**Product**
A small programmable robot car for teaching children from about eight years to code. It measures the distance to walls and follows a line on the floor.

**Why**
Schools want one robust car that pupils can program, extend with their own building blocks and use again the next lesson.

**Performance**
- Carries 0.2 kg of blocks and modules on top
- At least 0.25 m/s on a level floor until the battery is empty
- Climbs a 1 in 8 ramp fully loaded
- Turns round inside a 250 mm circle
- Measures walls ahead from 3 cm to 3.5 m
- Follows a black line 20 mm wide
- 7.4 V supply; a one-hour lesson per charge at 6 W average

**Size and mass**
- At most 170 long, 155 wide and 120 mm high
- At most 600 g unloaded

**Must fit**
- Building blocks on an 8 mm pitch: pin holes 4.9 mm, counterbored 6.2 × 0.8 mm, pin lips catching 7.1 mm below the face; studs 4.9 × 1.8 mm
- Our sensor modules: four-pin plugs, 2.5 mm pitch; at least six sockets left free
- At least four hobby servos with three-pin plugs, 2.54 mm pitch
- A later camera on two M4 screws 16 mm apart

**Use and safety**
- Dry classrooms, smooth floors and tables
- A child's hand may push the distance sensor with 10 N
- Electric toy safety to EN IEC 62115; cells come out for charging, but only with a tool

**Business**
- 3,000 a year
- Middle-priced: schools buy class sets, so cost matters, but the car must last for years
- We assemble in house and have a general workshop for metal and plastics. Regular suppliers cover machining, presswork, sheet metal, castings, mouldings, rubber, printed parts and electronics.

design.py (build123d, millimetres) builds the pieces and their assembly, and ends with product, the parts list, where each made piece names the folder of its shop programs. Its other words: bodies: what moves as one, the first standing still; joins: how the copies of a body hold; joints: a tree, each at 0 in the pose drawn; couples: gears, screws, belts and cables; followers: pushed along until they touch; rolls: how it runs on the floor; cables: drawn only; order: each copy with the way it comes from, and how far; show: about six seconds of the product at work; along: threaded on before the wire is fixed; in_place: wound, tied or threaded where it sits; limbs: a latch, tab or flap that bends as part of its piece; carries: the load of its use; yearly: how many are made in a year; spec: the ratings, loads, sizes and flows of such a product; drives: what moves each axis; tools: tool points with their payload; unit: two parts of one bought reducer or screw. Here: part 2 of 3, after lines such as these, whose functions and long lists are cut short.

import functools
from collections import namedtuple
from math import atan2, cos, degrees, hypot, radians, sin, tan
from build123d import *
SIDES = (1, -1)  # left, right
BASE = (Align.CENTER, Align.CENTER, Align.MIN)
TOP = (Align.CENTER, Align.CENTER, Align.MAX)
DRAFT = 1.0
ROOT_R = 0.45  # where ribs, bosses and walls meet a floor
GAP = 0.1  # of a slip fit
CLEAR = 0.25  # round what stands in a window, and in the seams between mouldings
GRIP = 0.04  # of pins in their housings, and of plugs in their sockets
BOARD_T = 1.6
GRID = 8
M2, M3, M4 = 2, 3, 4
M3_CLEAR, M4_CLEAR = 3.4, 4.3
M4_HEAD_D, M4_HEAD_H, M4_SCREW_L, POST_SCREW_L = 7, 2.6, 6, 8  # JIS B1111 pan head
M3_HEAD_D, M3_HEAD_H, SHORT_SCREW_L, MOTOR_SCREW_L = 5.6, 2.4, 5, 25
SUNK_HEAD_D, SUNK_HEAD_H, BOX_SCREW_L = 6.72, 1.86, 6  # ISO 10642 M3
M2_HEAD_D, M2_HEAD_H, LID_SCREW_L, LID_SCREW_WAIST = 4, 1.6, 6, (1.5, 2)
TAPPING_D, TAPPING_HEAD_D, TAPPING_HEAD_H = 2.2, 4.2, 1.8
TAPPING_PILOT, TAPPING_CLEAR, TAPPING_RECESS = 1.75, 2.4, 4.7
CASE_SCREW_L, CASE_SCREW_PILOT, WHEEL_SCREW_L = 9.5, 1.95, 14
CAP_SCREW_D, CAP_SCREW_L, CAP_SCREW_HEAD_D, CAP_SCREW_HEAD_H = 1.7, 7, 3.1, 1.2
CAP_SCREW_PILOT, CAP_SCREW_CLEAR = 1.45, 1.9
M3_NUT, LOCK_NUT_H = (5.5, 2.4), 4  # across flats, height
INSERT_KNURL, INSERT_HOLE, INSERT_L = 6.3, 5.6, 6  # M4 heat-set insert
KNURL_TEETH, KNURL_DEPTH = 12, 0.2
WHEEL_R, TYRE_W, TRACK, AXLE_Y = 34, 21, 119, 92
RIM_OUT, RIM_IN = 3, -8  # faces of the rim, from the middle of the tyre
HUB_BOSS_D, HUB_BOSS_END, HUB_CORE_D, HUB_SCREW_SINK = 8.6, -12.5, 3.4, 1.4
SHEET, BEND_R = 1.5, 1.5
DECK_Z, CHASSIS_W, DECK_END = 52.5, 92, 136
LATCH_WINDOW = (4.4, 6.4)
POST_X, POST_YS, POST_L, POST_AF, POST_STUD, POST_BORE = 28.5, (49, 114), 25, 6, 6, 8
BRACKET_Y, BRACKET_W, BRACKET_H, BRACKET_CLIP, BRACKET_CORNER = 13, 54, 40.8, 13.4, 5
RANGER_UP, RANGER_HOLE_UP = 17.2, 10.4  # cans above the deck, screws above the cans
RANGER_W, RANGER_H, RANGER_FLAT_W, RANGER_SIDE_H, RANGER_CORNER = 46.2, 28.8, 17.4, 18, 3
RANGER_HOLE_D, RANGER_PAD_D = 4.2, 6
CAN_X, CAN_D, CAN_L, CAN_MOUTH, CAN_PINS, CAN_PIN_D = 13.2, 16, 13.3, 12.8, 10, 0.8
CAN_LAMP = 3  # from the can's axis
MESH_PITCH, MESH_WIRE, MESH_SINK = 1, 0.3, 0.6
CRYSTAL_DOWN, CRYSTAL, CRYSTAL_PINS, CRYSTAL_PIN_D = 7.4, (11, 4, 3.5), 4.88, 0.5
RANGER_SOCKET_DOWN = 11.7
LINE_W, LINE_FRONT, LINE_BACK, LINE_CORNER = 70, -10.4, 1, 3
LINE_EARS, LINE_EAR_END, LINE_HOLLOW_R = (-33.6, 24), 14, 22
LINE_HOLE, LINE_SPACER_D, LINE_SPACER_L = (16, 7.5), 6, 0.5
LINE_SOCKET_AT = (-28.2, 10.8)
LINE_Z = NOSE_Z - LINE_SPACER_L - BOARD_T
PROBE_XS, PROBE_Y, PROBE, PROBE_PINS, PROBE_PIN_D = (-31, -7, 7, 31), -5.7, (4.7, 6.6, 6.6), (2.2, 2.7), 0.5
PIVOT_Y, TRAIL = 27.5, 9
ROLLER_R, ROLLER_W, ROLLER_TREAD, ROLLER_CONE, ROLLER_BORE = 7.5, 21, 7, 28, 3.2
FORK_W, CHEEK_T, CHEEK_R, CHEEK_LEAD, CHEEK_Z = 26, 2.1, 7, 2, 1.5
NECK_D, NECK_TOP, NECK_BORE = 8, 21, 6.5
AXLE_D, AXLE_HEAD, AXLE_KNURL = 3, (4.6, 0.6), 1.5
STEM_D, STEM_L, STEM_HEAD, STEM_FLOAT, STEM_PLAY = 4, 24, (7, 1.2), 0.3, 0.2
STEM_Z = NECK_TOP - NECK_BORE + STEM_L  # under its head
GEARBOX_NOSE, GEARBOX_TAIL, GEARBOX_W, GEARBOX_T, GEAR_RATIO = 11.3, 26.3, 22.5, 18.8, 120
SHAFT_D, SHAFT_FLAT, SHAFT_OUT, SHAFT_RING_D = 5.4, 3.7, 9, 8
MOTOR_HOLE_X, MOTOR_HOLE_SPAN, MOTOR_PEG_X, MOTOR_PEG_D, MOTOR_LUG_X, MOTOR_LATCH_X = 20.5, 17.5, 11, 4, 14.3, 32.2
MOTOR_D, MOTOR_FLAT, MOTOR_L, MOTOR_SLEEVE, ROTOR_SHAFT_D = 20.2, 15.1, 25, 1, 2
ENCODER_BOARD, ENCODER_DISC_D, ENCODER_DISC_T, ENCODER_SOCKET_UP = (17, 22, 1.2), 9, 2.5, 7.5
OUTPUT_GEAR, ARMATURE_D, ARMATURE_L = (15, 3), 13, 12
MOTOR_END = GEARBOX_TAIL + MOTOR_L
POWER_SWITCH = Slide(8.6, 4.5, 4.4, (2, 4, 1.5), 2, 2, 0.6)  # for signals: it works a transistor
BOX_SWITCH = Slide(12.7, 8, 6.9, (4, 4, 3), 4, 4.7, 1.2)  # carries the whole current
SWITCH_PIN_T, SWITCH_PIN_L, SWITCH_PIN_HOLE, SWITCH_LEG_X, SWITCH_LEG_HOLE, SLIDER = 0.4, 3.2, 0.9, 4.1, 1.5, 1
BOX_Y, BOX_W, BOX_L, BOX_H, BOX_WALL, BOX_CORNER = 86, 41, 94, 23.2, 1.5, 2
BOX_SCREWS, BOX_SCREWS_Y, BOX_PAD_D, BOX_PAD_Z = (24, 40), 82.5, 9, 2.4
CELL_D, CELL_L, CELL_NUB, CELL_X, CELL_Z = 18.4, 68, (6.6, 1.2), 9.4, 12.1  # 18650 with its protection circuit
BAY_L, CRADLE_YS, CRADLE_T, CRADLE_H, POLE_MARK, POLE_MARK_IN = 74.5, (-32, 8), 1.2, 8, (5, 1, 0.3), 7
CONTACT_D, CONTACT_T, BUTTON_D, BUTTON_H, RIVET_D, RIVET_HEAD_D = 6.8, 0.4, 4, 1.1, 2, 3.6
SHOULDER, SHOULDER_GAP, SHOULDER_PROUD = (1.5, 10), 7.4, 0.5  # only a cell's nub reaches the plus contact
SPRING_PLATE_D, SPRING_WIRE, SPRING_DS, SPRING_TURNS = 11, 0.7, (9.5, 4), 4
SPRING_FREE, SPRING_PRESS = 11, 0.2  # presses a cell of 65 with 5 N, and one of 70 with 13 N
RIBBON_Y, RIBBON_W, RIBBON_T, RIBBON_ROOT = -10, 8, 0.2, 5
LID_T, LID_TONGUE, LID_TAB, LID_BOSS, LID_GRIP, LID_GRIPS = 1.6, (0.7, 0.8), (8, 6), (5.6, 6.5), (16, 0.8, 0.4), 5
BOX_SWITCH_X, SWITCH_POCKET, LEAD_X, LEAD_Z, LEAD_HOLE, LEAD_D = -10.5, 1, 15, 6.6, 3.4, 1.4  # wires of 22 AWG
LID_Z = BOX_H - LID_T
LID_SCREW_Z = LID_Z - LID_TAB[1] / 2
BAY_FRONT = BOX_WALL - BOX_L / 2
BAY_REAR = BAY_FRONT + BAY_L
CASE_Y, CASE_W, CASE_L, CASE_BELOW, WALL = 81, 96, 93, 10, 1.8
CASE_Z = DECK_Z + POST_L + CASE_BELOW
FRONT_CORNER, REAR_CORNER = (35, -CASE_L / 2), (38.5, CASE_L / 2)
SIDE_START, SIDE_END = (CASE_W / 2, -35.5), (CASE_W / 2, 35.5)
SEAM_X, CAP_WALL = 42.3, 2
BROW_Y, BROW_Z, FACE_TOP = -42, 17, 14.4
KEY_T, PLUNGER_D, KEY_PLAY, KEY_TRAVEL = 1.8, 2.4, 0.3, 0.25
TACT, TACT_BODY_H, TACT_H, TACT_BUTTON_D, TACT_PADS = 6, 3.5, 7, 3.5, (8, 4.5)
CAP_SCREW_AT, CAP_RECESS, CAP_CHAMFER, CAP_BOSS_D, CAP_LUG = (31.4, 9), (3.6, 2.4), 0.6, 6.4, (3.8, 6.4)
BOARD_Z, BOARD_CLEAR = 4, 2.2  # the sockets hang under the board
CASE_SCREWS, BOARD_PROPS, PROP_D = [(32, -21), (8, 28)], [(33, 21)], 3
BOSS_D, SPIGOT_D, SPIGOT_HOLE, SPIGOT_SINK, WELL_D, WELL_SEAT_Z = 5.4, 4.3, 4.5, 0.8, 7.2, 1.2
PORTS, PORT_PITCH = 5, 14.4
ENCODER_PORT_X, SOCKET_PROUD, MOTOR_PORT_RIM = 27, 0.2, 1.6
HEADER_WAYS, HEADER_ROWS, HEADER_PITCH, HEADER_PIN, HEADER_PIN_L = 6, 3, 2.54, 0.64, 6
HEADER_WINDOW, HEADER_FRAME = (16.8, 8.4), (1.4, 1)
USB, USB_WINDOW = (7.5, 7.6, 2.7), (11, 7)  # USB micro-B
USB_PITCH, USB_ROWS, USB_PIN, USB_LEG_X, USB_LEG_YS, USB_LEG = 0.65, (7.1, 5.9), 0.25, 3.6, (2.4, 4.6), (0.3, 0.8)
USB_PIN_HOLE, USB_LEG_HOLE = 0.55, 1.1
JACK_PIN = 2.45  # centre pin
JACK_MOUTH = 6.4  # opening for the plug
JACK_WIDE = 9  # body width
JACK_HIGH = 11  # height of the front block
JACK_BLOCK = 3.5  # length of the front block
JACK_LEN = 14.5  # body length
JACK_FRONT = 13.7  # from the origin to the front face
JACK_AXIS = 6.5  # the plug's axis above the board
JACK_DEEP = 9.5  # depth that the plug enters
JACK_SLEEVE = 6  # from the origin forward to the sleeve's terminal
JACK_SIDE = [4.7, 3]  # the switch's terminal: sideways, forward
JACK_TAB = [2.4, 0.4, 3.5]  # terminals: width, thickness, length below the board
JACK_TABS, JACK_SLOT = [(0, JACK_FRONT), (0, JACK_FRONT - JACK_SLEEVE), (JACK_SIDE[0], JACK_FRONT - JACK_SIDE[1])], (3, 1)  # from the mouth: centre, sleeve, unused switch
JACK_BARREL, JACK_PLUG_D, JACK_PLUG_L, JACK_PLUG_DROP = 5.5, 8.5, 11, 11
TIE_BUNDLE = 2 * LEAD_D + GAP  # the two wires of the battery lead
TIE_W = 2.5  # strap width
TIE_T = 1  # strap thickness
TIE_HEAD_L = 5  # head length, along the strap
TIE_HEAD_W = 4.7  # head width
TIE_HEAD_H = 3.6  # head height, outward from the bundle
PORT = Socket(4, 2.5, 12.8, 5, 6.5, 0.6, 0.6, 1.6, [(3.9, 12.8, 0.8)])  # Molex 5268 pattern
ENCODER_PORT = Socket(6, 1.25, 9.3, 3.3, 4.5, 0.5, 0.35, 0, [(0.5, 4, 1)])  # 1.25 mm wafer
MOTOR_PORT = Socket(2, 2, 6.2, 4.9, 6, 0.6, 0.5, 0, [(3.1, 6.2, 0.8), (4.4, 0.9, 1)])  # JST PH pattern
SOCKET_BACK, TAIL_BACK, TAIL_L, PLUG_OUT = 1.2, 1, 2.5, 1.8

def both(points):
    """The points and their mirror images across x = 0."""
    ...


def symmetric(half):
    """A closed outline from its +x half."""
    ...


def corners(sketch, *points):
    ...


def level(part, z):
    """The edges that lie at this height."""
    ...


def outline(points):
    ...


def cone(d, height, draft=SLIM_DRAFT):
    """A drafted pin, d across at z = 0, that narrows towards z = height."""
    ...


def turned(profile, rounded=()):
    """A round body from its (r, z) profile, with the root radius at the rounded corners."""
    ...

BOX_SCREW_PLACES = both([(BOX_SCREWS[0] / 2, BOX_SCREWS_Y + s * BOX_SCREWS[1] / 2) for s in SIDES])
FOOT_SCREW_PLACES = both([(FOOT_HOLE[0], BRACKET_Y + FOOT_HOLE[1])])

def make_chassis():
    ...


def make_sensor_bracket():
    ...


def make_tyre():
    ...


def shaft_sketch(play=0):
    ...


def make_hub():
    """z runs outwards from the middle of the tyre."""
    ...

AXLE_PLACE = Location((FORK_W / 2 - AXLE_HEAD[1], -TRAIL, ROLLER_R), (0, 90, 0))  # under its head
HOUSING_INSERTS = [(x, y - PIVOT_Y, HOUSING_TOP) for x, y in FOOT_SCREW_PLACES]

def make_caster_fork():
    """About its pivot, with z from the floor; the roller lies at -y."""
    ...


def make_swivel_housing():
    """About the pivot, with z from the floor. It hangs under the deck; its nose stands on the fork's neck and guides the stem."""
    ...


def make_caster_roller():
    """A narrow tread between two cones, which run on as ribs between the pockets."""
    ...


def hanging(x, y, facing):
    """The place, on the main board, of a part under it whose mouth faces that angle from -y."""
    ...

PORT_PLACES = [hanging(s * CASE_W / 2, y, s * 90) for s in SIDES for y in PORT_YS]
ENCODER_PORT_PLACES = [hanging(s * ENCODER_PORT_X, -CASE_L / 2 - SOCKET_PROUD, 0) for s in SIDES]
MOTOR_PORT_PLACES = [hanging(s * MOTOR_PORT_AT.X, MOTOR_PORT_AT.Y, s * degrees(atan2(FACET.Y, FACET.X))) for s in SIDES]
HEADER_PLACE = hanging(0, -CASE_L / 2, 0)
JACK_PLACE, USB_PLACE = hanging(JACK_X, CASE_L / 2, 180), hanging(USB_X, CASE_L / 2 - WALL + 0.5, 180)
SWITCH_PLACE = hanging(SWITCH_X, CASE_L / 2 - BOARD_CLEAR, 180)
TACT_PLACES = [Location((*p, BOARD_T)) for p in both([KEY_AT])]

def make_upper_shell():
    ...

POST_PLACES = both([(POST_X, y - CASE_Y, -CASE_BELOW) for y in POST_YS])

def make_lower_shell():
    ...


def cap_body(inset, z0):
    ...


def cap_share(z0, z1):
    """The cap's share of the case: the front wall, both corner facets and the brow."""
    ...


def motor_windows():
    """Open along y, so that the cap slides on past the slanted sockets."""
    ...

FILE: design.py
def make_front_cap():
    front = -CASE_L / 2
    with BuildPart() as room:
        add(cap_body(CAP_WALL, -2 * CASE_BELOW))
        fillet(room.faces().sort_by(Axis.Y)[0].edges(), CAP_WALL / 2)
    with BuildPart() as cap:
        add(cap_body(0, -CASE_BELOW))
        fillet([e for e in cap.edges().filter_by(Axis.Z) if abs(e.center().Y - front) < 0.01], 3)
        add(room.part, mode=Mode.SUBTRACT)
        add(cap_share(-CASE_BELOW, 30), mode=Mode.INTERSECT)
        with BuildSketch(Plane.XZ.offset(-front)):  # the frame round the servo header
            with Locations((0, BOARD_Z - HEADER_WINDOW[1] / 2)):
                RectangleRounded(HEADER_WINDOW[0] + 2 * HEADER_FRAME[0], HEADER_WINDOW[1] + 2 * HEADER_FRAME[0], 0.6)
        extrude(amount=HEADER_FRAME[1], taper=10)
        with BuildSketch(Plane.XZ.offset(-front)):
            with Locations((0, BOARD_Z - HEADER_WINDOW[1] / 2)):
                Rectangle(*HEADER_WINDOW)
            with Locations(*both([(ENCODER_PORT_X, BOARD_Z - ENCODER_PORT.height / 2)])):
                Rectangle(ENCODER_PORT.width + 2 * CLEAR, ENCODER_PORT.height + 2 * CLEAR)
        extrude(amount=CAP_WALL + 1, both=True, mode=Mode.SUBTRACT)
        add(motor_windows(), mode=Mode.SUBTRACT)
        with Locations(*[Location((x, front, z), (-90, 0, 0)) for x, z in both([CAP_SCREW_AT])]):
            add(Pos(0, 0, 1) * cone(CAP_BOSS_D, BROW_Y - front - 1 + GAP, DRAFT))
            r, seat = CAP_RECESS[0] / 2, CAP_RECESS[1]
            add(turned([(0, 0), (r + CAP_CHAMFER, 0), (r, CAP_CHAMFER), (r - 0.05, seat), (CAP_SCREW_CLEAR / 2, seat), (CAP_SCREW_CLEAR / 2, GRID), (0, GRID)]), mode=Mode.SUBTRACT)
    return cap.part


# ---------------------------------------------------------------- circuit boards

def tails(kind):
    return [((k - (kind.ways - 1) / 2) * kind.pitch, kind.depth + TAIL_BACK) for k in range(kind.ways)]


def drill(pin):
    """The plated hole for a square pin."""
    return round(1.42 * pin + 0.15, 1)


HEADER_TAILS = [((k - (HEADER_WAYS - 1) / 2) * HEADER_PITCH, HEADER_PIN_L + (row + 1.6) * HEADER_PITCH) for row in range(HEADER_ROWS) for k in range(HEADER_WAYS)]
SWITCH_TAILS = [(k * POWER_SWITCH.pitch, POWER_SWITCH.depth / 2) for k in (-1, 0, 1)]
SWITCH_LEGS = both([(SWITCH_LEG_X, POWER_SWITCH.depth / 2)])
USB_TAILS = [((k - 2) * USB_PITCH, USB_ROWS[k % 2]) for k in range(5)]
USB_LEGS = both([(USB_LEG_X, y) for y in USB_LEG_YS])
PROBE_TAILS = [(a * PROBE_PINS[0] / 2, b * PROBE_PINS[1] / 2) for a, b in ((-1, -1), (1, -1), (1, 1), (-1, 1))]
UPRIGHT_TAILS = [(x, 0) for x, _ in tails(PORT)]
CAN_TAILS = [(s * CAN_PINS / 2, 0) for s in SIDES]
CRYSTAL_TAILS = [(s * CRYSTAL_PINS / 2, 0) for s in SIDES]
JACK_TAB_TURNS = (0, 0, 90)

CAN_PLACES = [Location((s * CAN_X, 0, BOARD_T)) for s in SIDES]
CRYSTAL_PLACE = Location((0, -CRYSTAL_DOWN, BOARD_T))
RANGER_SOCKET_PLACE = hanging(0, -RANGER_SOCKET_DOWN, 0)
PROBE_PLACES = [hanging(x, PROBE_Y, 0) for x in PROBE_XS]
LINE_SOCKET_PLACE = Location((*LINE_SOCKET_AT, BOARD_T))


def placed(place, points):
    return [tuple((place * Pos(x, y)).position)[:2] for x, y in points]


def board(shape, leaded):
    """A bare board with the holes of its leaded parts: (places, pins, drill)."""
    with BuildPart() as bare:
        with BuildSketch():
            add(shape)
            for places, pins, d in leaded:
                with Locations(*[p for place in places for p in placed(place, pins)]):
                    Circle(d / 2, mode=Mode.SUBTRACT)
        extrude(amount=BOARD_T)
    return bare.part


def main_board_sketch():
    with BuildSketch() as shape:
        add(outline(symmetric([FRONT_CORNER, SIDE_START, SIDE_END, REAR_CORNER])))
        offset(amount=-BOARD_CLEAR, kind=Kind.INTERSECTION)
        with Locations(*both(CASE_SCREWS)):
            Circle(SPIGOT_HOLE / 2, mode=Mode.SUBTRACT)
    return shape.sketch


def make_main_board():
    with BuildSketch() as slotted:
        add(main_board_sketch())
        with Locations(*[Location(p, turn) for p, turn in zip(placed(JACK_PLACE, JACK_TABS), JACK_TAB_TURNS)]):
            SlotOverall(*JACK_SLOT, mode=Mode.SUBTRACT)
    return board(slotted.sketch, [(PORT_PLACES, tails(PORT), drill(PORT.pin)), (ENCODER_PORT_PLACES, tails(ENCODER_PORT), drill(ENCODER_PORT.pin)),
                                  (MOTOR_PORT_PLACES, tails(MOTOR_PORT), drill(MOTOR_PORT.pin)), ([HEADER_PLACE], HEADER_TAILS, drill(HEADER_PIN)),
                                  ([SWITCH_PLACE], SWITCH_TAILS, SWITCH_PIN_HOLE), ([SWITCH_PLACE], SWITCH_LEGS, SWITCH_LEG_HOLE),
                                  ([USB_PLACE], USB_TAILS, USB_PIN_HOLE), ([USB_PLACE], USB_LEGS, USB_LEG_HOLE)])


RANGER_HOLES = [(k * GRID, RANGER_HOLE_UP) for k in (-1, 0, 1)]


def ranger_board_sketch():
    half = [(RANGER_FLAT_W / 2, -RANGER_H / 2), (RANGER_W / 2, -RANGER_SIDE_H / 2), (RANGER_W / 2, RANGER_SIDE_H / 2), (RANGER_FLAT_W / 2, RANGER_H / 2)]
    with BuildSketch() as shape:
        add(outline(symmetric(half)))
        fillet(shape.vertices(), RANGER_CORNER)
        with Locations(*RANGER_HOLES):
            Circle(RANGER_HOLE_D / 2, mode=Mode.SUBTRACT)
    return shape.sketch


def make_ranger_board():
    return board(ranger_board_sketch(), [(CAN_PLACES, CAN_TAILS, drill(CAN_PIN_D)), ([CRYSTAL_PLACE], CRYSTAL_TAILS, drill(CRYSTAL_PIN_D)),
                                         ([RANGER_SOCKET_PLACE], UPRIGHT_TAILS, drill(PORT.pin))])


def line_board_sketch():
    with BuildSketch() as shape:
        with Locations((0, (LINE_FRONT + LINE_BACK) / 2)):
            RectangleRounded(LINE_W, LINE_BACK - LINE_FRONT, LINE_CORNER)
        with Locations((sum(LINE_EARS) / 2, (LINE_EAR_END + PROBE_Y) / 2)):
            RectangleRounded(LINE_EARS[1] - LINE_EARS[0], LINE_EAR_END - PROBE_Y, 1.5)
        with Locations((0, PIVOT_Y)):
            Circle(LINE_HOLLOW_R, mode=Mode.SUBTRACT)  # the caster swings here
        fillet(corners(shape, (LINE_EARS[0], LINE_BACK), (LINE_EARS[1], LINE_BACK), *both([(LINE_HOLE[0], LINE_EAR_END)])), 1)
        with Locations(*both([LINE_HOLE])):
            Circle(M3_CLEAR / 2, mode=Mode.SUBTRACT)
    return shape.sketch


def make_line_board():
    return board(line_board_sketch(), [(PROBE_PLACES, PROBE_TAILS, drill(PROBE_PIN_D)), ([LINE_SOCKET_PLACE], UPRIGHT_TAILS, drill(PORT.pin))])


# ---------------------------------------------------------------- bought: battery box

BOX_SWITCH_PLACE = Location((BOX_SWITCH_X, -BAY_FRONT, CELL_Z - BOX_SWITCH.height / 2), (0, 0, 180))
LID_SCREW_PLACE = Location((0, BOX_L / 2, LID_SCREW_Z), (-90, 0, 0))
BAY_ENDS = ((BAY_FRONT, 1), (BAY_REAR, -1))
PLUS_PLACES, MINUS_PLACES = ([Location((s * into * CELL_X, y, CELL_Z), (-90 * into, 0, 0)) for y, into in BAY_ENDS] for s in SIDES)  # z runs into the bay


def box_body():
    with BuildPart() as body:
        with BuildSketch():
            RectangleRounded(BOX_W, BOX_L, BOX_CORNER)
        extrude(amount=BOX_H)
    return body.part


def lid_body(play):
    """A plate with a tongue along each side and a tab at the rear."""
    width = BOX_W - 2 * BOX_WALL - 2 * play
    with BuildPart() as lid:
        with Locations((0, (BOX_WALL + play) / 2, LID_Z)):
            Box(width, BOX_L - BOX_WALL - play, LID_T, align=BASE)
            Box(width + 2 * LID_TONGUE[0], BOX_L - BOX_WALL - play, LID_TONGUE[1] - play, align=BASE)
        with Locations((0, (BOX_L - BOX_WALL) / 2, LID_Z)):
            Box(LID_TAB[0] - 2 * play, BOX_WALL, LID_TAB[1] - play, align=TOP)
        add(box_body(), mode=Mode.INTERSECT)
    return lid.part


def make_battery_case():
    inside = BOX_W - 2 * BOX_WALL
    with BuildPart() as cradles:
        with Locations(*[(0, y, 0) for y in CRADLE_YS]):
            Box(inside, CRADLE_T, CRADLE_H, align=BASE)
        with Locations(*PLUS_PLACES):
            Cylinder(CELL_D / 2, BAY_L, align=BASE, mode=Mode.SUBTRACT)
    with BuildPart() as case:
        add(box_body())
        with Locations((0, 0, BOX_WALL)):
            Box(inside, BOX_L - 2 * BOX_WALL, BOX_H, align=BASE, mode=Mode.SUBTRACT)
        add(cradles.part)
        with Locations((0, BAY_REAR + BOX_WALL / 2, 0)):  # partition
            Box(inside, BOX_WALL, LID_Z, align=BASE)
        with Locations((0, -BAY_FRONT - LID_BOSS[1] / 2, 0)):
            Box(*LID_BOSS, LID_Z, align=BASE)
        with Locations(*PLUS_PLACES), GridLocations(SHOULDER_GAP + SHOULDER[0], 0, 2, 1):
            Box(*SHOULDER, BUTTON_H + SHOULDER_PROUD, align=BASE)
        for y, into in BAY_ENDS:  # plus and minus signs
            with Locations((0, y + into * POLE_MARK_IN, BOX_WALL)):
                with GridLocations(2 * CELL_X, 0, 2, 1):
                    Box(*POLE_MARK, align=BASE)
                with Locations((into * CELL_X, 0)):
                    Box(*POLE_MARK, align=BASE, rotation=(0, 0, 90))
        with Locations(*PLUS_PLACES, *MINUS_PLACES):
            Cylinder(RIVET_D / 2, BOX_WALL, align=TOP, mode=Mode.SUBTRACT)
        with Locations(BOX_SWITCH_PLACE * Pos(0, 0, BOX_SWITCH.height / 2)):  # the switch's pocket, staked shut over its back
            behind = (Align.CENTER, Align.MIN, Align.CENTER)
            Box(BOX_SWITCH.length + 2 * SWITCH_POCKET, BOX_SWITCH.depth + SWITCH_POCKET, BOX_SWITCH.height + 2 * SWITCH_POCKET, align=behind)
            Box(BOX_SWITCH.length, BOX_SWITCH.depth, BOX_SWITCH.height, align=behind, mode=Mode.SUBTRACT)
            Box(BOX_SWITCH.length, BOX_SWITCH.depth + SWITCH_POCKET, BOX_SWITCH.height - 2 * SWITCH_POCKET, align=behind, mode=Mode.SUBTRACT)
            Box(BOX_SWITCH.lever[0] + BOX_SWITCH.travel + 1, 2 * BOX_WALL, BOX_SWITCH.lever[2] + 1, mode=Mode.SUBTRACT)
        with Locations(Location((LEAD_X, BOX_L / 2, LEAD_Z), (-90, 0, 0))):
            Cylinder(LEAD_HOLE / 2, BOX_WALL, align=TOP, mode=Mode.SUBTRACT)
        with Locations(*[(x, y - BOX_Y, BOX_PAD_Z) for x, y in BOX_SCREW_PLACES]):
            Cylinder(BOX_PAD_D / 2, BOX_PAD_Z, align=TOP)
            CounterSinkHole(M3_CLEAR / 2, SUNK_HEAD_D / 2, BOX_PAD_Z, 90)
        add(lid_body(0), mode=Mode.SUBTRACT)
        with Locations(LID_SCREW_PLACE):
            Cylinder(M2 / 2, LID_SCREW_L + 1, align=TOP, mode=Mode.SUBTRACT)
    return case.part


def make_battery_lid():
    with BuildPart() as lid:
        add(lid_body(GAP))
        with Locations((0, BAY_REAR, BOX_H)), GridLocations(0, 2, 1, LID_GRIPS):
            Box(*LID_GRIP, align=TOP, mode=Mode.SUBTRACT)
        with Locations(LID_SCREW_PLACE):  # smaller than the screw's thread, so that the screw stays in the lid
            Cylinder(LID_SCREW_WAIST[0] / 2 + GAP, BOX_WALL, align=TOP, mode=Mode.SUBTRACT)
    return lid.part


def riveted_plate(d):
    """On a wall's face at z = 0, with its rivet set behind the wall."""
    head, shank = RIVET_HEAD_D / 2, RIVET_D / 2
    return turned([(0, CONTACT_T), (d / 2, CONTACT_T), (d / 2, 0), (shank, 0), (shank, -BOX_WALL), (head, -BOX_WALL), (head, -BOX_WALL - CONTACT_T), (0, -BOX_WALL - CONTACT_T)])


def make_cell_contact():
    with BuildPart() as contact:
        add(riveted_plate(CONTACT_D))
        Cylinder(BUTTON_D / 2, BUTTON_H, align=BASE)
        fillet(level(contact, BUTTON_H), ROOT_R)
    return contact.part

def make_cell_spring():
    """A conical coil, whose turns nest as it closes."""
    rise = BAY_L - BUTTON_H - CELL_L + SPRING_PRESS - CONTACT_T - SPRING_WIRE / 2
    with BuildPart() as spring:
        add(riveted_plate(SPRING_PLATE_D))
        with BuildLine():
            coil = Helix(rise / SPRING_TURNS, rise, SPRING_DS[0] / 2, (0, 0, CONTACT_T), cone_angle=degrees(atan2(SPRING_DS[1] - SPRING_DS[0], 2 * rise)))
        with BuildSketch(Plane(coil @ 0, z_dir=coil % 0)):
            Circle(SPRING_WIRE / 2)
        sweep(is_frenet=True)
    return spring.part


def make_cell_ribbon():
    """Fast to one wall, it runs under both cells and back over them: a pull lifts them out."""
    r = CELL_D / 2
    with BuildPart() as ribbon:
        with BuildSketch(Plane.XZ):
            SlotCenterToCenter(2 * CELL_X, CELL_D + 2 * RIBBON_T)
            SlotCenterToCenter(2 * CELL_X, CELL_D, mode=Mode.SUBTRACT)
            with Locations((-CELL_X, 0)):
                Rectangle(CELL_D, CELL_D, align=(Align.MAX, Align.MIN), mode=Mode.SUBTRACT)
            with Locations((-CELL_X - r, 0)):
                Rectangle(BOX_W / 2 - BOX_WALL - CELL_X - r, RIBBON_ROOT, align=(Align.MAX, Align.MIN))
        extrude(amount=RIBBON_W / 2, both=True)
    return ribbon.part


# ---------------------------------------------------------------- bought: gearmotors (x along the motor, z along the shaft, the wall's face at z = 0)

MOTOR_AXIS = Plane((0, 0, -GEARBOX_T / 2), x_dir=(0, 0, 1), z_dir=(-1, 0, 0))  # z runs from the output shaft towards the encoder


def make_gearbox():
    with BuildPart() as box:
        with Locations((GEARBOX_NOSE, 0, 0)):
            Box(GEARBOX_NOSE + GEARBOX_TAIL, GEARBOX_W, GEARBOX_T, align=(Align.MAX, Align.CENTER, Align.MAX))
        fillet(box.edges().filter_by(Axis.Z).group_by(Axis.X)[-1], 5)
        chamfer(box.faces().sort_by(Axis.Z)[-1].edges() + box.faces().sort_by(Axis.Z)[0].edges(), 0.4)
        with Locations((MOTOR_LUG_X - 1.5, 0, -GEARBOX_T / 2)):
            Box(3, 5.4, 3)
        with Locations((MOTOR_LUG_X, 0, -GEARBOX_T / 2)):
            Cylinder(2.7, 3)
            Cylinder(M3 / 2, 3, mode=Mode.SUBTRACT)
        Cylinder(SHAFT_RING_D / 2, SHEET, align=BASE)
        with Locations((-MOTOR_PEG_X, 0, 0)):
            Cylinder(MOTOR_PEG_D / 2, SHEET, align=BASE)
        with Locations(*[(-MOTOR_HOLE_X, s * MOTOR_HOLE_SPAN / 2, 0) for s in SIDES]):
            Cylinder(M3 / 2 + GAP, GEARBOX_T, align=TOP, mode=Mode.SUBTRACT)
        Cylinder(SHAFT_D / 2 + 0.05, 2 * GEARBOX_T - 2, mode=Mode.SUBTRACT)
        with Locations((0, 0, -GEARBOX_T / 2)):
            Cylinder(OUTPUT_GEAR[0] / 2 + 0.5, OUTPUT_GEAR[1] + GAP, mode=Mode.SUBTRACT)
        with Locations(MOTOR_AXIS):
            Cylinder(ROTOR_SHAFT_D / 2 + 0.05, GEARBOX_TAIL, align=BASE, mode=Mode.SUBTRACT)  # the gear train is not drawn
    return box.part


def make_output_shaft():
    with BuildPart() as shaft:
        extrude(shaft_sketch(), SHAFT_OUT)
        chamfer(shaft.faces().sort_by(Axis.Z)[-1].edges(), 0.3)
        with Locations((0, 0, SHEET)):
            Cylinder(SHAFT_D / 2, GEARBOX_T + SHEET - 1 - GAP, align=TOP)
        with Locations((0, 0, -GEARBOX_T / 2)):
            Cylinder(OUTPUT_GEAR[0] / 2, OUTPUT_GEAR[1])
        with Locations((0, 0, SHAFT_OUT)):
            Cylinder(TAPPING_PILOT / 2, SHAFT_OUT - 1, align=TOP, mode=Mode.SUBTRACT)
    return shaft.part


def motor_sketch(grow):
    with BuildSketch() as section:
        Circle(MOTOR_D / 2 + grow)
        Rectangle(MOTOR_FLAT + 2 * grow, 2 * MOTOR_D, mode=Mode.INTERSECT)
    return section.sketch


def make_motor():
    """The can with its magnets and end bell."""
    with BuildPart() as can:
        extrude(MOTOR_AXIS.offset(GEARBOX_TAIL) * motor_sketch(0), MOTOR_L)
        with Locations(MOTOR_AXIS.offset(GEARBOX_TAIL + MOTOR_L / 2)):
            Cylinder(ARMATURE_D / 2 + 0.4, MOTOR_L - 5, mode=Mode.SUBTRACT)
            Cylinder(ROTOR_SHAFT_D / 2 + 0.03, MOTOR_L, mode=Mode.SUBTRACT)
    return can.part


def make_motor_sleeve():
    with BuildPart() as sleeve:
        extrude(MOTOR_AXIS.offset(GEARBOX_TAIL) * motor_sketch(MOTOR_SLEEVE), MOTOR_L)
        with Locations((-MOTOR_LATCH_X, 0, 1)):
            Box(LATCH_WINDOW[0] - 0.6, LATCH_WINDOW[1] - 0.6, 2.6, align=TOP)  # the latch, which shows in the side wall's window
        extrude(MOTOR_AXIS.offset(GEARBOX_TAIL) * motor_sketch(0), MOTOR_L, mode=Mode.SUBTRACT)
    return sleeve.part


def make_rotor():
    """Shaft, armature, commutator and the encoder's magnet disc."""
    disc = MOTOR_END + ENCODER_BOARD[2] + 1.6
    with BuildPart() as rotor:
        with Locations(MOTOR_AXIS.offset(OUTPUT_GEAR[0] / 2 + 0.5)):
            Cylinder(ROTOR_SHAFT_D / 2, disc - OUTPUT_GEAR[0] / 2, align=BASE)
        with Locations(MOTOR_AXIS.offset(GEARBOX_TAIL + 2.6)):
            Cylinder(ARMATURE_D / 2, ARMATURE_L, align=BASE)
            Cylinder(2, MOTOR_L - 5.2, align=BASE)
        with Locations(MOTOR_AXIS.offset(disc)):
            Cylinder(ENCODER_DISC_D / 2, ENCODER_DISC_T, align=BASE)
    return rotor.part


def make_encoder_board():
    """On the motor's end at z = 0, with y up: two Hall sensors under the magnet disc."""
    with BuildPart() as encoder:
        with BuildSketch():
            RectangleRounded(*ENCODER_BOARD[:2], 2)
            Circle(ROTOR_SHAFT_D, mode=Mode.SUBTRACT)
        extrude(amount=ENCODER_BOARD[2])
        with Locations((0, 0, ENCODER_BOARD[2])), PolarLocations(3.8, 2, start_angle=225, angular_range=180):
            Box(1.5, 3, 1.1, align=BASE)
    return encoder.part


# ---------------------------------------------------------------- bought: sockets, plugs and switches

def socket_sketch(kind, inset):
    """The keyed section of a socket, in x and z."""
    x, low, high, key = kind.width / 2 - inset, inset, kind.height - inset, kind.key - 0.6 * inset
    corner = [(x - key, low), (x, low + key)] if kind.key else [(x, low)]
    return outline([(-x, low), *corner, (x, high), (-x, high)])


def slot_sketch(kind, inset):
    with BuildSketch() as slots:
        for z, width, height in kind.slots:
            with Locations((0, z)):
                Rectangle(width - 2 * inset, height - 2 * inset)
    return slots.sketch


def socket_pins(kind, angled=True, play=0):
    with BuildPart() as pins:
        size, back = kind.pin + play, kind.depth + TAIL_BACK
        with Locations(*[(x, 1, kind.height / 2) for x, _ in tails(kind)]):
            Box(size, (back + size / 2 if angled else kind.depth + TAIL_L) - 1, size, align=(Align.CENTER, Align.MIN, Align.CENTER))
        if angled:
            with Locations(*[(x, y, kind.height / 2) for x, y in tails(kind)]):
                Box(size, size, kind.height / 2 + TAIL_L, align=TOP)
    return pins.part


def socket_housing(kind, pins=True):
    with BuildPart() as housing:
        extrude(Plane.XZ * socket_sketch(kind, 0), kind.depth, dir=(0, 1, 0))
        for opening in (socket_sketch(kind, kind.wall), slot_sketch(kind, 0)):
            extrude(Plane.XZ * opening, kind.depth - SOCKET_BACK, dir=(0, 1, 0), mode=Mode.SUBTRACT)
        if pins:
            add(socket_pins(kind, False, -GRIP), mode=Mode.SUBTRACT)
    return housing.part


def plug(kind):
    """In its socket's coordinates."""
    with BuildPart() as body:
        extrude(Plane.XZ * socket_sketch(kind, kind.wall - GRIP / 2), kind.depth - SOCKET_BACK, dir=(0, 1, 0))
        chamfer(body.faces().sort_by(Axis.Y)[-1].edges(), 0.2)
        extrude(Plane.XZ * slot_sketch(kind, GAP), kind.depth / 2, dir=(0, 1, 0))
        extrude(Plane.XZ * socket_sketch(kind, 0), PLUG_OUT, dir=(0, -1, 0))
        add(socket_pins(kind, False, GAP), mode=Mode.SUBTRACT)
    return body.part


def make_port():
    return socket_housing(PORT)


def make_port_pins():
    return socket_pins(PORT)


def make_upright_port_pins():
    return socket_pins(PORT, False)


def make_sensor_plug():
    return plug(PORT)


def make_encoder_port():
    return socket_housing(ENCODER_PORT)


def make_encoder_port_pins():
    return socket_pins(ENCODER_PORT)


def make_encoder_socket():
    return socket_housing(ENCODER_PORT, False)


def make_motor_plug():
    return plug(ENCODER_PORT)


def make_motor_port():
    return socket_housing(MOTOR_PORT)


def make_motor_port_pins():
    return socket_pins(MOTOR_PORT)


HEADER_COLUMNS = [Pos(x, 0) for x, _ in HEADER_TAILS[:HEADER_WAYS]]


def header_pin(row, size=HEADER_PIN):
    y, z = HEADER_TAILS[row * HEADER_WAYS][1], (row + 0.65) * HEADER_PITCH
    with BuildPart() as pin:
        with Locations((0, 0, z)):
            Box(size, y + size / 2, size, align=(Align.CENTER, Align.MIN, Align.CENTER))
        with Locations((0, y, z)):
            Box(size, size, z + TAIL_L, align=TOP)
    return pin.part


def make_servo_ground_pin():
    return header_pin(0)


def make_servo_supply_pin():
    return header_pin(1)


def make_servo_signal_pin():
    return header_pin(2)


def make_header():
    with BuildPart() as body:
        with Locations((0, HEADER_PIN_L, 0)):
            Box(HEADER_WAYS * HEADER_PITCH, HEADER_PITCH, (HEADER_ROWS + 0.15) * HEADER_PITCH, align=(Align.CENTER, Align.MIN, Align.MIN))
        with Locations(*HEADER_COLUMNS):
            add([header_pin(row, HEADER_PIN - GRIP) for row in range(HEADER_ROWS)], mode=Mode.SUBTRACT)
    return body.part


JACK_BORE = Plane((0, 0, JACK_AXIS), x_dir=(1, 0, 0), z_dir=(0, 1, 0))


def make_supply_socket():
    back = JACK_LEN - JACK_FRONT
    with BuildPart() as body:
        with Locations((0, JACK_BLOCK / 2 - JACK_FRONT, JACK_HIGH / 2)):
            Box(JACK_WIDE, JACK_BLOCK, JACK_HIGH)
        with Locations((0, back, JACK_AXIS / 2)):
            Box(JACK_WIDE, JACK_LEN - 1, JACK_AXIS, align=(Align.CENTER, Align.MAX, Align.CENTER))
        with Locations(Location((0, back, JACK_AXIS), (90, 0, 0))):
            Cylinder(0.9 * (JACK_HIGH - JACK_AXIS), JACK_LEN - 1, align=(Align.CENTER, Align.CENTER, Align.MIN))  # round back
        with Locations(Location((0, -JACK_FRONT, JACK_AXIS), (90, 0, 0))):
            Cylinder(JACK_MOUTH / 2, JACK_DEEP, align=(Align.CENTER, Align.CENTER, Align.MAX), mode=Mode.SUBTRACT)
        side, ahead = JACK_SIDE
        with Locations((side, -ahead, 0)):
            Box(2 * JACK_TAB[1], JACK_TAB[0], 2 * JACK_TAB[2], mode=Mode.SUBTRACT)  # room for the switch's terminal
    return body.part


def make_supply_socket_pins():
    wide, thick, long = JACK_TAB
    side, ahead = JACK_SIDE
    with BuildPart() as metal:
        with Locations(Location((0, JACK_DEEP - JACK_FRONT, JACK_AXIS), (90, 0, 0))):
            Cylinder(JACK_PIN / 2, JACK_DEEP - 1, align=(Align.CENTER, Align.CENTER, Align.MIN))
            fillet(metal.edges().group_by(Axis.Y)[0], 0.3 * JACK_PIN)
        with Locations((0, 0, -long / 2), (0, -JACK_SLEEVE, -long / 2)):
            Box(wide, thick, long)
        with Locations((side, -ahead, 0)):
            Box(thick, wide, 2 * long)
    return metal.part


def make_supply_plug():
    """Angled, with y running into its socket from the front face."""
    barrel, bore = JACK_BARREL / 2, (JACK_PIN - GRIP) / 2
    with BuildPart() as body:
        with Locations(JACK_BORE):
            add(turned([(0, -JACK_PLUG_L), (JACK_PLUG_D / 2 - 1, -JACK_PLUG_L), (JACK_PLUG_D / 2, 1 - JACK_PLUG_L), (JACK_PLUG_D / 2, 0), (barrel, 0),
                        (barrel, JACK_DEEP - 0.6), (barrel - 0.4, JACK_DEEP - 0.2), (bore, JACK_DEEP - 0.2), (bore, 0), (0, 0)]))
        with Locations((0, -JACK_PLUG_L / 2, JACK_AXIS)):
            add(cone(JACK_PLUG_D - 2, JACK_PLUG_DROP, 5))
    return body.part


def make_usb_socket():
    def section(inset):
        x, top = USB[0] / 2 - inset, USB[2] - inset
        return outline(symmetric([(x - 0.9, inset), (x, inset + 0.9), (x, top)]))

    with BuildPart() as shell:
        extrude(Plane.XZ * section(0), USB[1], dir=(0, 1, 0))
        extrude(Plane.XZ * section(0.3), 3.6, dir=(0, 1, 0), mode=Mode.SUBTRACT)
        with Locations((0, 0.8, 1.7)):
            Box(5, 3, 0.6, align=(Align.CENTER, Align.MIN, Align.CENTER))
        with Locations(*USB_TAILS):
            Box(USB_PIN, USB_PIN, TAIL_L, align=TOP)
        with Locations(*[(*p, USB[2] / 2) for p in USB_LEGS]):
            Box(*USB_LEG, USB[2] / 2 + TAIL_L, align=TOP)
    return shell.part


def switch_body(kind):
    with BuildPart() as body:
        Box(kind.length, kind.depth, kind.height, align=(Align.CENTER, Align.MIN, Align.MIN))
        with Locations((0, 0, kind.height / 2)):
            Box(kind.lever[0] + kind.travel, 2 * SLIDER, kind.lever[2] + GAP, mode=Mode.SUBTRACT)
        with Locations((0, SLIDER, kind.height / 2)):
            Box(kind.lever[0] + kind.travel, SLIDER + GAP, kind.lever[2] + SLIDER + GAP, mode=Mode.SUBTRACT)
    return body.part


def switch_lever(kind):
    with BuildPart() as lever:
        with Locations((-kind.travel / 2, SLIDER, kind.height / 2)):
            Box(kind.lever[0], kind.lever[1] + SLIDER, kind.lever[2], align=(Align.CENTER, Align.MAX, Align.CENTER))
            Box(kind.lever[0], SLIDER, kind.lever[2] + SLIDER)
    return lever.part


def make_power_switch():
    with BuildPart() as switch:
        add(switch_body(POWER_SWITCH))
        with Locations(*SWITCH_TAILS):
            Box(POWER_SWITCH.pin, SWITCH_PIN_T, SWITCH_PIN_L, align=TOP)
        with Locations(*SWITCH_LEGS):
            Box(0.3, 1.1, 3, align=TOP)
    return switch.part


def make_box_switch():
    with BuildPart() as switch:
        add(switch_body(BOX_SWITCH))
        with Locations((0, BOX_SWITCH.depth, BOX_SWITCH.height / 2)), GridLocations(BOX_SWITCH.pitch, 0, 3, 1):
            Box(BOX_SWITCH.pin, SWITCH_PIN_L, SWITCH_PIN_T, align=(Align.CENTER, Align.MIN, Align.CENTER))
    return switch.part


def make_power_switch_lever():
    return switch_lever(POWER_SWITCH)


def make_box_switch_lever():
    return switch_lever(BOX_SWITCH)


def make_cable_tie():
    r = TIE_BUNDLE / 2
    with BuildPart() as tie:
        with Locations((-r - TIE_T / 2, 0, -r - TIE_HEAD_H / 2)):
            Box(TIE_HEAD_L, TIE_HEAD_W, TIE_HEAD_H)
            fillet(tie.edges().filter_by(Axis.Z), TIE_HEAD_L / 5)
            fillet(tie.faces().sort_by(Axis.Z)[0].edges(), TIE_T / 3)
            Box(TIE_T * 2, TIE_W + 0.6, TIE_HEAD_H, mode=Mode.SUBTRACT)  # the slot for the tail
            Box(TIE_T, TIE_W, TIE_HEAD_H)  # the tail, cut flush
        with BuildSketch(Plane.XZ):  # the strap leaves the head sideways and comes back down into it
            Circle(r + TIE_T)
            with Locations((-(r + TIE_T) / 2, -(r + TIE_T) / 2)):
                Rectangle(r + TIE_T, r + TIE_T)
            Circle(r, mode=Mode.SUBTRACT)
            with Locations((-r / 2, -r / 2)):
                Rectangle(r, r, mode=Mode.SUBTRACT)
        extrude(amount=TIE_W / 2, both=True)
    return tie.part


def make_key_switch():
    with BuildPart() as body:
        Box(TACT, TACT, TACT_BODY_H, align=BASE)
        with GridLocations(TACT_PADS[0] - 0.6, TACT_PADS[1], 2, 2):
            Box(1.6, 0.7, 0.3, align=BASE)
        with Locations((0, 0, TACT_BODY_H)):
            Cylinder(TACT_BUTTON_D / 2 + 0.05, 1 + KEY_TRAVEL, align=TOP, mode=Mode.SUBTRACT)
    return body.part


def make_key_button():
    with BuildPart() as button:
        with Locations((0, 0, TACT_H)):
            Cylinder(TACT_BUTTON_D / 2, TACT_H - TACT_BODY_H + 1, align=TOP)
    return button.part


# ---------------------------------------------------------------- bought: sensors and cells

def make_transducer():
    """The can with its cone. A lamp on the board shines up through its clear base, drawn as two holes"""
    r, mouth = CAN_D / 2, CAN_MOUTH / 2
    with BuildPart() as can:
        add(turned([(r - 1, 0), (r, 0), (r, CAN_L - 0.3), (r - 0.3, CAN_L), (mouth, CAN_L), (mouth, 3), (1, 3), (1, CAN_L - 5), (4.2, CAN_L - 2.6), (4, CAN_L - 2.3),
                    (0, CAN_L - 4.2), (0, 1.6), (r - 1, 1.6)]))
        with PolarLocations(CAN_LAMP, 2, start_angle=90):
            Cylinder(1.2, 3, align=BASE, mode=Mode.SUBTRACT)
        with Locations(*[(*p, 2) for p in CAN_TAILS]):
            Cylinder(CAN_PIN_D / 2, 2 + TAIL_L, align=TOP)
    return can.part


def make_transducer_mesh():
    cells = range(-int(CAN_MOUTH), int(CAN_MOUTH) + 1)
    with BuildPart() as mesh:
        with BuildSketch(Plane.XY.offset(CAN_L - MESH_SINK).rotated((0, 0, 45))):
            Circle(CAN_MOUTH / 2)
            with Locations(*[(i * MESH_PITCH, j * MESH_PITCH) for i in cells for j in cells if hypot(i, j) * MESH_PITCH < CAN_MOUTH / 2 - 0.7]):
                Rectangle(MESH_PITCH - MESH_WIRE, MESH_PITCH - MESH_WIRE, mode=Mode.SUBTRACT)
        extrude(amount=-MESH_WIRE)
    return mesh.part


def make_crystal():
    with BuildPart() as crystal:
        with BuildSketch():
            SlotOverall(*CRYSTAL[:2])
        extrude(amount=CRYSTAL[2])
        fillet(crystal.faces().sort_by(Axis.Z)[-1].edges(), 0.4)
        with Locations(*CRYSTAL_TAILS):
            Cylinder(CRYSTAL_PIN_D / 2, TAIL_L - 0.5, align=TOP)
    return crystal.part


def make_probe():
    with BuildPart() as probe:
        Box(*PROBE, align=BASE)
        with Locations((0, 0, PROBE[2])), GridLocations(0, PROBE[1] / 2 - 0.2, 1, 2):
            Cylinder(1.25, 1, align=TOP, mode=Mode.SUBTRACT)  # emitter and receiver
        with Locations(*PROBE_TAILS):
            Cylinder(PROBE_PIN_D / 2, TAIL_L + 0.4, align=TOP)
    return probe.part


def make_cell():
    r, can, nub = CELL_D / 2, CELL_L - CELL_NUB[1], CELL_NUB[0] / 2
    return turned([(0, 0), (r - 0.4, 0), (r, 0.5), (r, can - 0.5), (r - 0.4, can), (nub, can), (nub, CELL_L), (0, CELL_L)])


# ---------------------------------------------------------------- bought: fasteners and pins

def pan_screw(d, length, head_d, head_h, point=0):
    tip = [(0, -length), (0.2, -length), (d / 2, point - length)] if point else [(0, -length), (0.38 * d, -length), (d / 2, 0.12 * d - length)]
    with BuildPart() as screw:
        with BuildSketch(Plane.XZ):
            with BuildLine():
                Polyline((0, head_h), *tip, (d / 2, 0), (head_d / 2, 0), (head_d / 2, 0.42 * head_h))
                TangentArc((head_d / 2, 0.42 * head_h), (0.29 * head_d, head_h), tangent=(-0.15, 1))
                Line((0.29 * head_d, head_h), (0, head_h))
            make_face()
        revolve(axis=Axis.Z)
        for turn in (0, 90):  # cross recess
            with BuildSketch(Plane.XZ.rotated((0, 0, turn))):
                add(outline(symmetric([(0.08 * head_d, 0.25 * head_h), (0.28 * head_d, head_h)])))
            extrude(amount=0.065 * head_d, both=True, mode=Mode.SUBTRACT)
    return screw.part


def make_m4_screw():
    return pan_screw(M4, M4_SCREW_L, M4_HEAD_D, M4_HEAD_H)


def make_post_screw():
    return pan_screw(M4, POST_SCREW_L, M4_HEAD_D, M4_HEAD_H)


def make_lid_screw():
    with BuildPart() as screw:
        add(pan_screw(M2, LID_SCREW_L, M2_HEAD_D, M2_HEAD_H))
        add(sleeve(LID_SCREW_WAIST[0], M2_HEAD_D, -LID_SCREW_WAIST[1], 0), mode=Mode.SUBTRACT)
    return screw.part


def make_m3_screw():
    return pan_screw(M3, SHORT_SCREW_L, M3_HEAD_D, M3_HEAD_H)


def make_motor_screw():
    return pan_screw(M3, MOTOR_SCREW_L, M3_HEAD_D, M3_HEAD_H)


def make_case_screw():
    return pan_screw(TAPPING_D, CASE_SCREW_L, TAPPING_HEAD_D, TAPPING_HEAD_H, 0.8 * TAPPING_D)


def make_wheel_screw():
    return pan_screw(TAPPING_D, WHEEL_SCREW_L, TAPPING_HEAD_D, TAPPING_HEAD_H, 0.8 * TAPPING_D)


def make_cap_screw():
    return pan_screw(CAP_SCREW_D, CAP_SCREW_L, CAP_SCREW_HEAD_D, CAP_SCREW_HEAD_H, 0.6 * CAP_SCREW_D)


def make_box_screw():
    with BuildPart() as screw:
        add(turned([(0, -BOX_SCREW_L), (1.2, -BOX_SCREW_L), (M3 / 2, 0.3 - BOX_SCREW_L), (M3 / 2, -SUNK_HEAD_H), (SUNK_HEAD_D / 2, 0), (0, 0)]))
        with BuildSketch():
            RegularPolygon(1, 6, major_radius=False)
        extrude(amount=-1.3, mode=Mode.SUBTRACT)
    return screw.part


def make_lock_nut():
    flats, height = M3_NUT
    with BuildPart() as nut:
        with BuildSketch():
            RegularPolygon(flats / 2, 6, major_radius=False)
        extrude(amount=height)
        add(turned([(0, 0), (flats / 2, 0), (flats / 2 + 0.6, 0.45), (flats / 2 + 0.6, height - 0.45), (flats / 2, height), (0, height)]), mode=Mode.INTERSECT)
        add(turned([(0, height), (2.6, height), (2.2, LOCK_NUT_H), (0, LOCK_NUT_H)]))
        Cylinder(M3 / 2, LOCK_NUT_H, align=BASE, mode=Mode.SUBTRACT)
    return nut.part


def sleeve(bore, d, z0, z1):
    return turned([(bore / 2, z0), (d / 2, z0), (d / 2, z1), (bore / 2, z1)])


def make_insert():
    """Its knurl melts its way into the hole, and is drawn at the hole's size"""
    return sleeve(M4, INSERT_HOLE, -INSERT_L, 0)


def make_post():
    with BuildPart() as post:
        with BuildSketch():
            RegularPolygon(POST_AF / 2, 6, major_radius=False)
        extrude(amount=POST_L)
        add(turned([(0, POST_L), (M4 / 2, POST_L), (M4 / 2, POST_L + POST_STUD - 0.5), (M4 / 2 - 0.5, POST_L + POST_STUD), (0, POST_L + POST_STUD)]))
        Cylinder(M4 / 2, POST_BORE, align=BASE, mode=Mode.SUBTRACT)
    return post.part


def make_line_spacer():
    return sleeve(M3 + 0.2, LINE_SPACER_D, 0, LINE_SPACER_L)


def knurled_pin(d, length, head, knurl):
    """From under its head towards -z, knurled between two heights. The crests stand 0.12 proud and cut their way in; they are drawn at the pin's size"""
    r = d / 2
    with BuildPart() as pin:
        add(turned([(0, -length), (r - 0.3, -length), (r, 0.3 - length), (r, 0), (head[0] / 2, 0), (head[0] / 2, head[1]), (0, head[1])]))
        with BuildSketch(Plane.XY.offset(knurl[0])):
            with PolarLocations(r, KNURL_TEETH):
                RegularPolygon(KNURL_DEPTH, 4)
        extrude(amount=knurl[1] - knurl[0], mode=Mode.SUBTRACT)
    return pin.part


def make_caster_axle():
    return knurled_pin(AXLE_D, FORK_W - AXLE_HEAD[1], AXLE_HEAD, (-AXLE_KNURL, 0))


def make_caster_stem():
    return knurled_pin(STEM_D, STEM_L, STEM_HEAD, (-STEM_L, NECK_BORE - STEM_L - 1))


# ---------------------------------------------------------------- places

FLIP = Rot(0, 180, 0)
CASE = Pos(0, CASE_Y, CASE_Z)
MAIN_BOARD = CASE * Pos(0, 0, BOARD_Z)
BRACKET = Pos(0, BRACKET_Y, DECK_Z)
RANGER = BRACKET * Location((0, 0, RANGER_UP), (90, 0, 0))
LINE = Pos(0, 0, LINE_Z)
BOX = Pos(0, BOX_Y, DECK_Z - SHEET) * FLIP
TIE_Y = -BAY_FRONT - CLEAR - TIE_HEAD_W / 2
PIVOT = Pos(0, PIVOT_Y, 0)
WHEELS = [Location((s * TRACK / 2, AXLE_Y, WHEEL_R), (0, s * 90, 0)) for s in SIDES]
MOTORS = [Plane((s * (CHASSIS_W / 2 - SHEET), AXLE_Y, WHEEL_R), x_dir=(0, 1, 0), z_dir=(s, 0, 0)).location for s in SIDES]
MOTOR_X = CHASSIS_W / 2 - SHEET - GEARBOX_T / 2
MOTOR_BOLTS = [m * Pos(-MOTOR_HOLE_X, s * MOTOR_HOLE_SPAN / 2) for m in MOTORS for s in SIDES]
ENCODERS = [Location((s * MOTOR_X, AXLE_Y - MOTOR_END, WHEEL_R), (90, 0, 0)) for s in SIDES]
ENCODER_SOCKETS = [Location((s * MOTOR_X, AXLE_Y - MOTOR_END - ENCODER_BOARD[2] - ENCODER_PORT.depth, WHEEL_R + ENCODER_SOCKET_UP + ENCODER_PORT.height / 2)) * FLIP for s in SIDES]
UPRIGHT = Rot(-90, 0, 0) * Pos(0, -PORT.depth, -PORT.height / 2)  # a port that stands on its back
RANGER_PORT, LINE_PORT = RANGER * RANGER_SOCKET_PLACE * UPRIGHT, LINE * LINE_SOCKET_PLACE * UPRIGHT
RANGER_PLUGGED, LINE_PLUGGED = PORTS + 2, PORTS + 3  # the third and fourth ports on the right
SENSOR_PLUGS = [RANGER_PORT, LINE_PORT, MAIN_BOARD * PORT_PLACES[RANGER_PLUGGED], MAIN_BOARD * PORT_PLACES[LINE_PLUGGED]]
MOTOR_PLUGS = ENCODER_SOCKETS + [MAIN_BOARD * p for p in ENCODER_PORT_PLACES]
CELLS = [BOX * place * Pos(0, 0, BUTTON_H + CELL_L) * FLIP for place in PLUS_PLACES]
POSTS = [Pos(x, y + CASE_Y, DECK_Z) for x, y, _ in POST_PLACES]
RANGER_BOLTS = [RANGER * Pos(*p) for p in both([RANGER_HOLES[-1]])]

if __name__ == "__main__":
    hub, tyre, port = make_hub(), make_tyre(), make_port()

    def copies(places, piece, on=Location()):
        return [on * place * piece for place in places]

    assembly = Compound(children=[
        Location() * make_chassis(),  # Chassis-1
        BRACKET * make_sensor_bracket(),  # Sensor bracket-1
        *copies([p * Pos(0, 0, BOARD_T) for p in RANGER_BOLTS], make_m4_screw()),  # M4 screw
        *copies([p * Pos(0, 0, -SHEET) * FLIP for p in POSTS] + [Pos(*p, DECK_Z + SHEET) for p in FOOT_SCREW_PLACES], make_post_screw()),  # Post screw
        *copies(POSTS, make_post()),  # Post
        CASE * make_lower_shell(),  # Lower shell-1
        CASE * make_upper_shell(),  # Upper shell-1
        CASE * make_front_cap(),  # Front cap-1
        *copies([CASE * Pos(p) * FLIP for p in POST_PLACES] + [PIVOT * Pos(p) for p in HOUSING_INSERTS], make_insert()),  # Insert
        *copies([Pos(*p, WELL_SEAT_Z) * FLIP for p in both(CASE_SCREWS)], make_case_screw(), CASE),  # Case screw
        *copies([Location((x, CAP_RECESS[1] - CASE_L / 2, z), (90, 0, 0)) for x, z in both([CAP_SCREW_AT])], make_cap_screw(), CASE),  # Cap screw
        MAIN_BOARD * make_main_board(),  # Main board-1
        *copies([MAIN_BOARD * p for p in PORT_PLACES] + [LINE_PORT, RANGER_PORT], port),  # Port
        *copies(PORT_PLACES, make_port_pins(), MAIN_BOARD),  # Port pins
        *copies([LINE_PORT, RANGER_PORT], make_upright_port_pins()),  # Upright port pins

        *copies(ENCODER_PORT_PLACES, make_encoder_port(), MAIN_BOARD),  # Encoder port
        *copies(ENCODER_PORT_PLACES, make_encoder_port_pins(), MAIN_BOARD),  # Encoder port pins
        *copies(MOTOR_PORT_PLACES, make_motor_port(), MAIN_BOARD),  # Motor port
        *copies(MOTOR_PORT_PLACES, make_motor_port_pins(), MAIN_BOARD),  # Motor port pins
        MAIN_BOARD * HEADER_PLACE * make_header(),  # Servo header-1
        *copies(HEADER_COLUMNS, make_servo_ground_pin(), MAIN_BOARD * HEADER_PLACE),  # Servo ground pin
        *copies(HEADER_COLUMNS, make_servo_supply_pin(), MAIN_BOARD * HEADER_PLACE),  # Servo supply pin
        *copies(HEADER_COLUMNS, make_servo_signal_pin(), MAIN_BOARD * HEADER_PLACE),  # Servo signal pin
        MAIN_BOARD * JACK_PLACE * Pos(0, JACK_FRONT) * make_supply_socket(),  # Supply socket-1
        MAIN_BOARD * JACK_PLACE * Pos(0, JACK_FRONT) * make_supply_socket_pins(),  # Supply socket pins-1
        MAIN_BOARD * JACK_PLACE * make_supply_plug(),  # Supply plug-1
        MAIN_BOARD * USB_PLACE * make_usb_socket(),  # USB socket-1
        MAIN_BOARD * SWITCH_PLACE * make_power_switch(),  # Power switch-1
        MAIN_BOARD * SWITCH_PLACE * make_power_switch_lever(),  # Power switch lever-1
        *copies(TACT_PLACES, make_key_switch(), MAIN_BOARD),  # Key switch
        *copies(TACT_PLACES, make_key_button(), MAIN_BOARD),  # Key button
        RANGER * make_ranger_board(),  # Ranger board-1
        *copies(CAN_PLACES, make_transducer(), RANGER),  # Transducer
        *copies(CAN_PLACES, make_transducer_mesh(), RANGER),  # Transducer mesh
        RANGER * CRYSTAL_PLACE * make_crystal(),  # Crystal-1
        LINE * make_line_board(),  # Line board-1
        *copies(PROBE_PLACES, make_probe(), LINE),  # Probe
        *copies([Pos(*p, BOARD_T) for p in both([LINE_HOLE])], make_line_spacer(), LINE),  # Line spacer
        *copies([Pos(*p) * FLIP for p in both([LINE_HOLE])], make_m3_screw(), LINE),  # M3 screw
        *copies(SENSOR_PLUGS, make_sensor_plug()),  # Sensor plug
        *copies(MOTOR_PLUGS, make_motor_plug()),  # Motor plug
        *copies(MOTORS, make_gearbox()),  # Gearbox
        *copies(MOTORS, make_output_shaft()),  # Output shaft
        *copies(MOTORS, make_motor()),  # Motor
        *copies(MOTORS, make_motor_sleeve()),  # Motor sleeve
        *copies(MOTORS, make_rotor()),  # Rotor
        *copies(ENCODERS, make_encoder_board()),  # Encoder
        *copies(ENCODER_SOCKETS, make_encoder_socket()),  # Encoder socket
        *copies([p * Pos(0, 0, SHEET) for p in MOTOR_BOLTS], make_motor_screw()),  # Motor screw
        *copies([p * Pos(0, 0, -GEARBOX_T) * FLIP for p in MOTOR_BOLTS], make_lock_nut()),  # Lock nut
        *copies(WHEELS, hub),  # Hub
        *copies([Location(w.position, (0, 90, 0)) for w in WHEELS], tyre),  # Tyre
        *copies([w * Pos(0, 0, RIM_OUT - HUB_SCREW_SINK) for w in WHEELS], make_wheel_screw()),  # Wheel screw
        PIVOT * make_caster_fork(),  # Caster fork-1
        PIVOT * Location((0, -TRAIL, ROLLER_R), (0, 90, 0)) * make_caster_roller(),  # Caster roller-1
        PIVOT * AXLE_PLACE * make_caster_axle(),  # Caster axle-1
        PIVOT * Pos(0, 0, STEM_Z) * make_caster_stem(),  # Caster stem-1
        PIVOT * make_swivel_housing(),  # Swivel housing-1
        BOX * make_battery_case(),  # Battery case-1
        BOX * make_battery_lid(),  # Battery lid-1
        BOX * LID_SCREW_PLACE * make_lid_screw(),  # Lid screw-1
        *copies([Pos(x, y - BOX_Y, BOX_PAD_Z) for x, y in BOX_SCREW_PLACES], make_box_screw(), BOX),  # Box screw
        *copies(PLUS_PLACES, make_cell_contact(), BOX),  # Cell contact
        *copies(MINUS_PLACES, make_cell_spring(), BOX),  # Cell spring
        BOX * Pos(0, RIBBON_Y, CELL_Z) * make_cell_ribbon(),  # Cell ribbon-1
        *copies(CELLS, make_cell()),  # Cell
        BOX * BOX_SWITCH_PLACE * make_box_switch(),  # Box switch-1
        BOX * BOX_SWITCH_PLACE * make_box_switch_lever(),  # Box switch lever-1
        BOX * Pos(LEAD_X, TIE_Y, LEAD_Z) * make_cable_tie(),  # Cable tie-1
    ])


def named(piece, *numbers):
    return [f"{piece}-{k}" for k in numbers]


def first(piece, count):
    return named(piece, *range(1, count + 1))


def at(place, *point):
    return [round(v, 3) for v in (place * Pos(*point)).position]


def way(place, *direction):
    return [round(v, 4) for v in (place * Pos(*direction)).position - place.position]


def plugged(place, kind, into):
    """The station at which a lead goes into its plug (into 1) or leaves it (-1). Its wires count from pin 1, so each lead joins like pins."""
    return at(place, 0, -PLUG_OUT, kind.height / 2), way(place, 0, into, 0), way(place, kind.pitch, 0, 0)


def lead(finishes, d, *stations):
    """Wires side by side through stations: (point, heading, step from one wire to the next)."""
    middle = (len(finishes) - 1) / 2
    return [{"d": d, "finish": finish, "through": [["chassis", list(Vector(*p) + Vector(*step) * (k - middle)), list(Vector(*heading).normalized())] for p, heading, step in stations]}
            for k, finish in enumerate(finishes)]


def wire(finish, *stations):
    """A single wire in the battery box, in the box's coordinates."""
    return lead([finish], LEAD_D, *[(at(BOX, *p), way(BOX, *heading), (0, 0, 0)) for p, heading in stations])
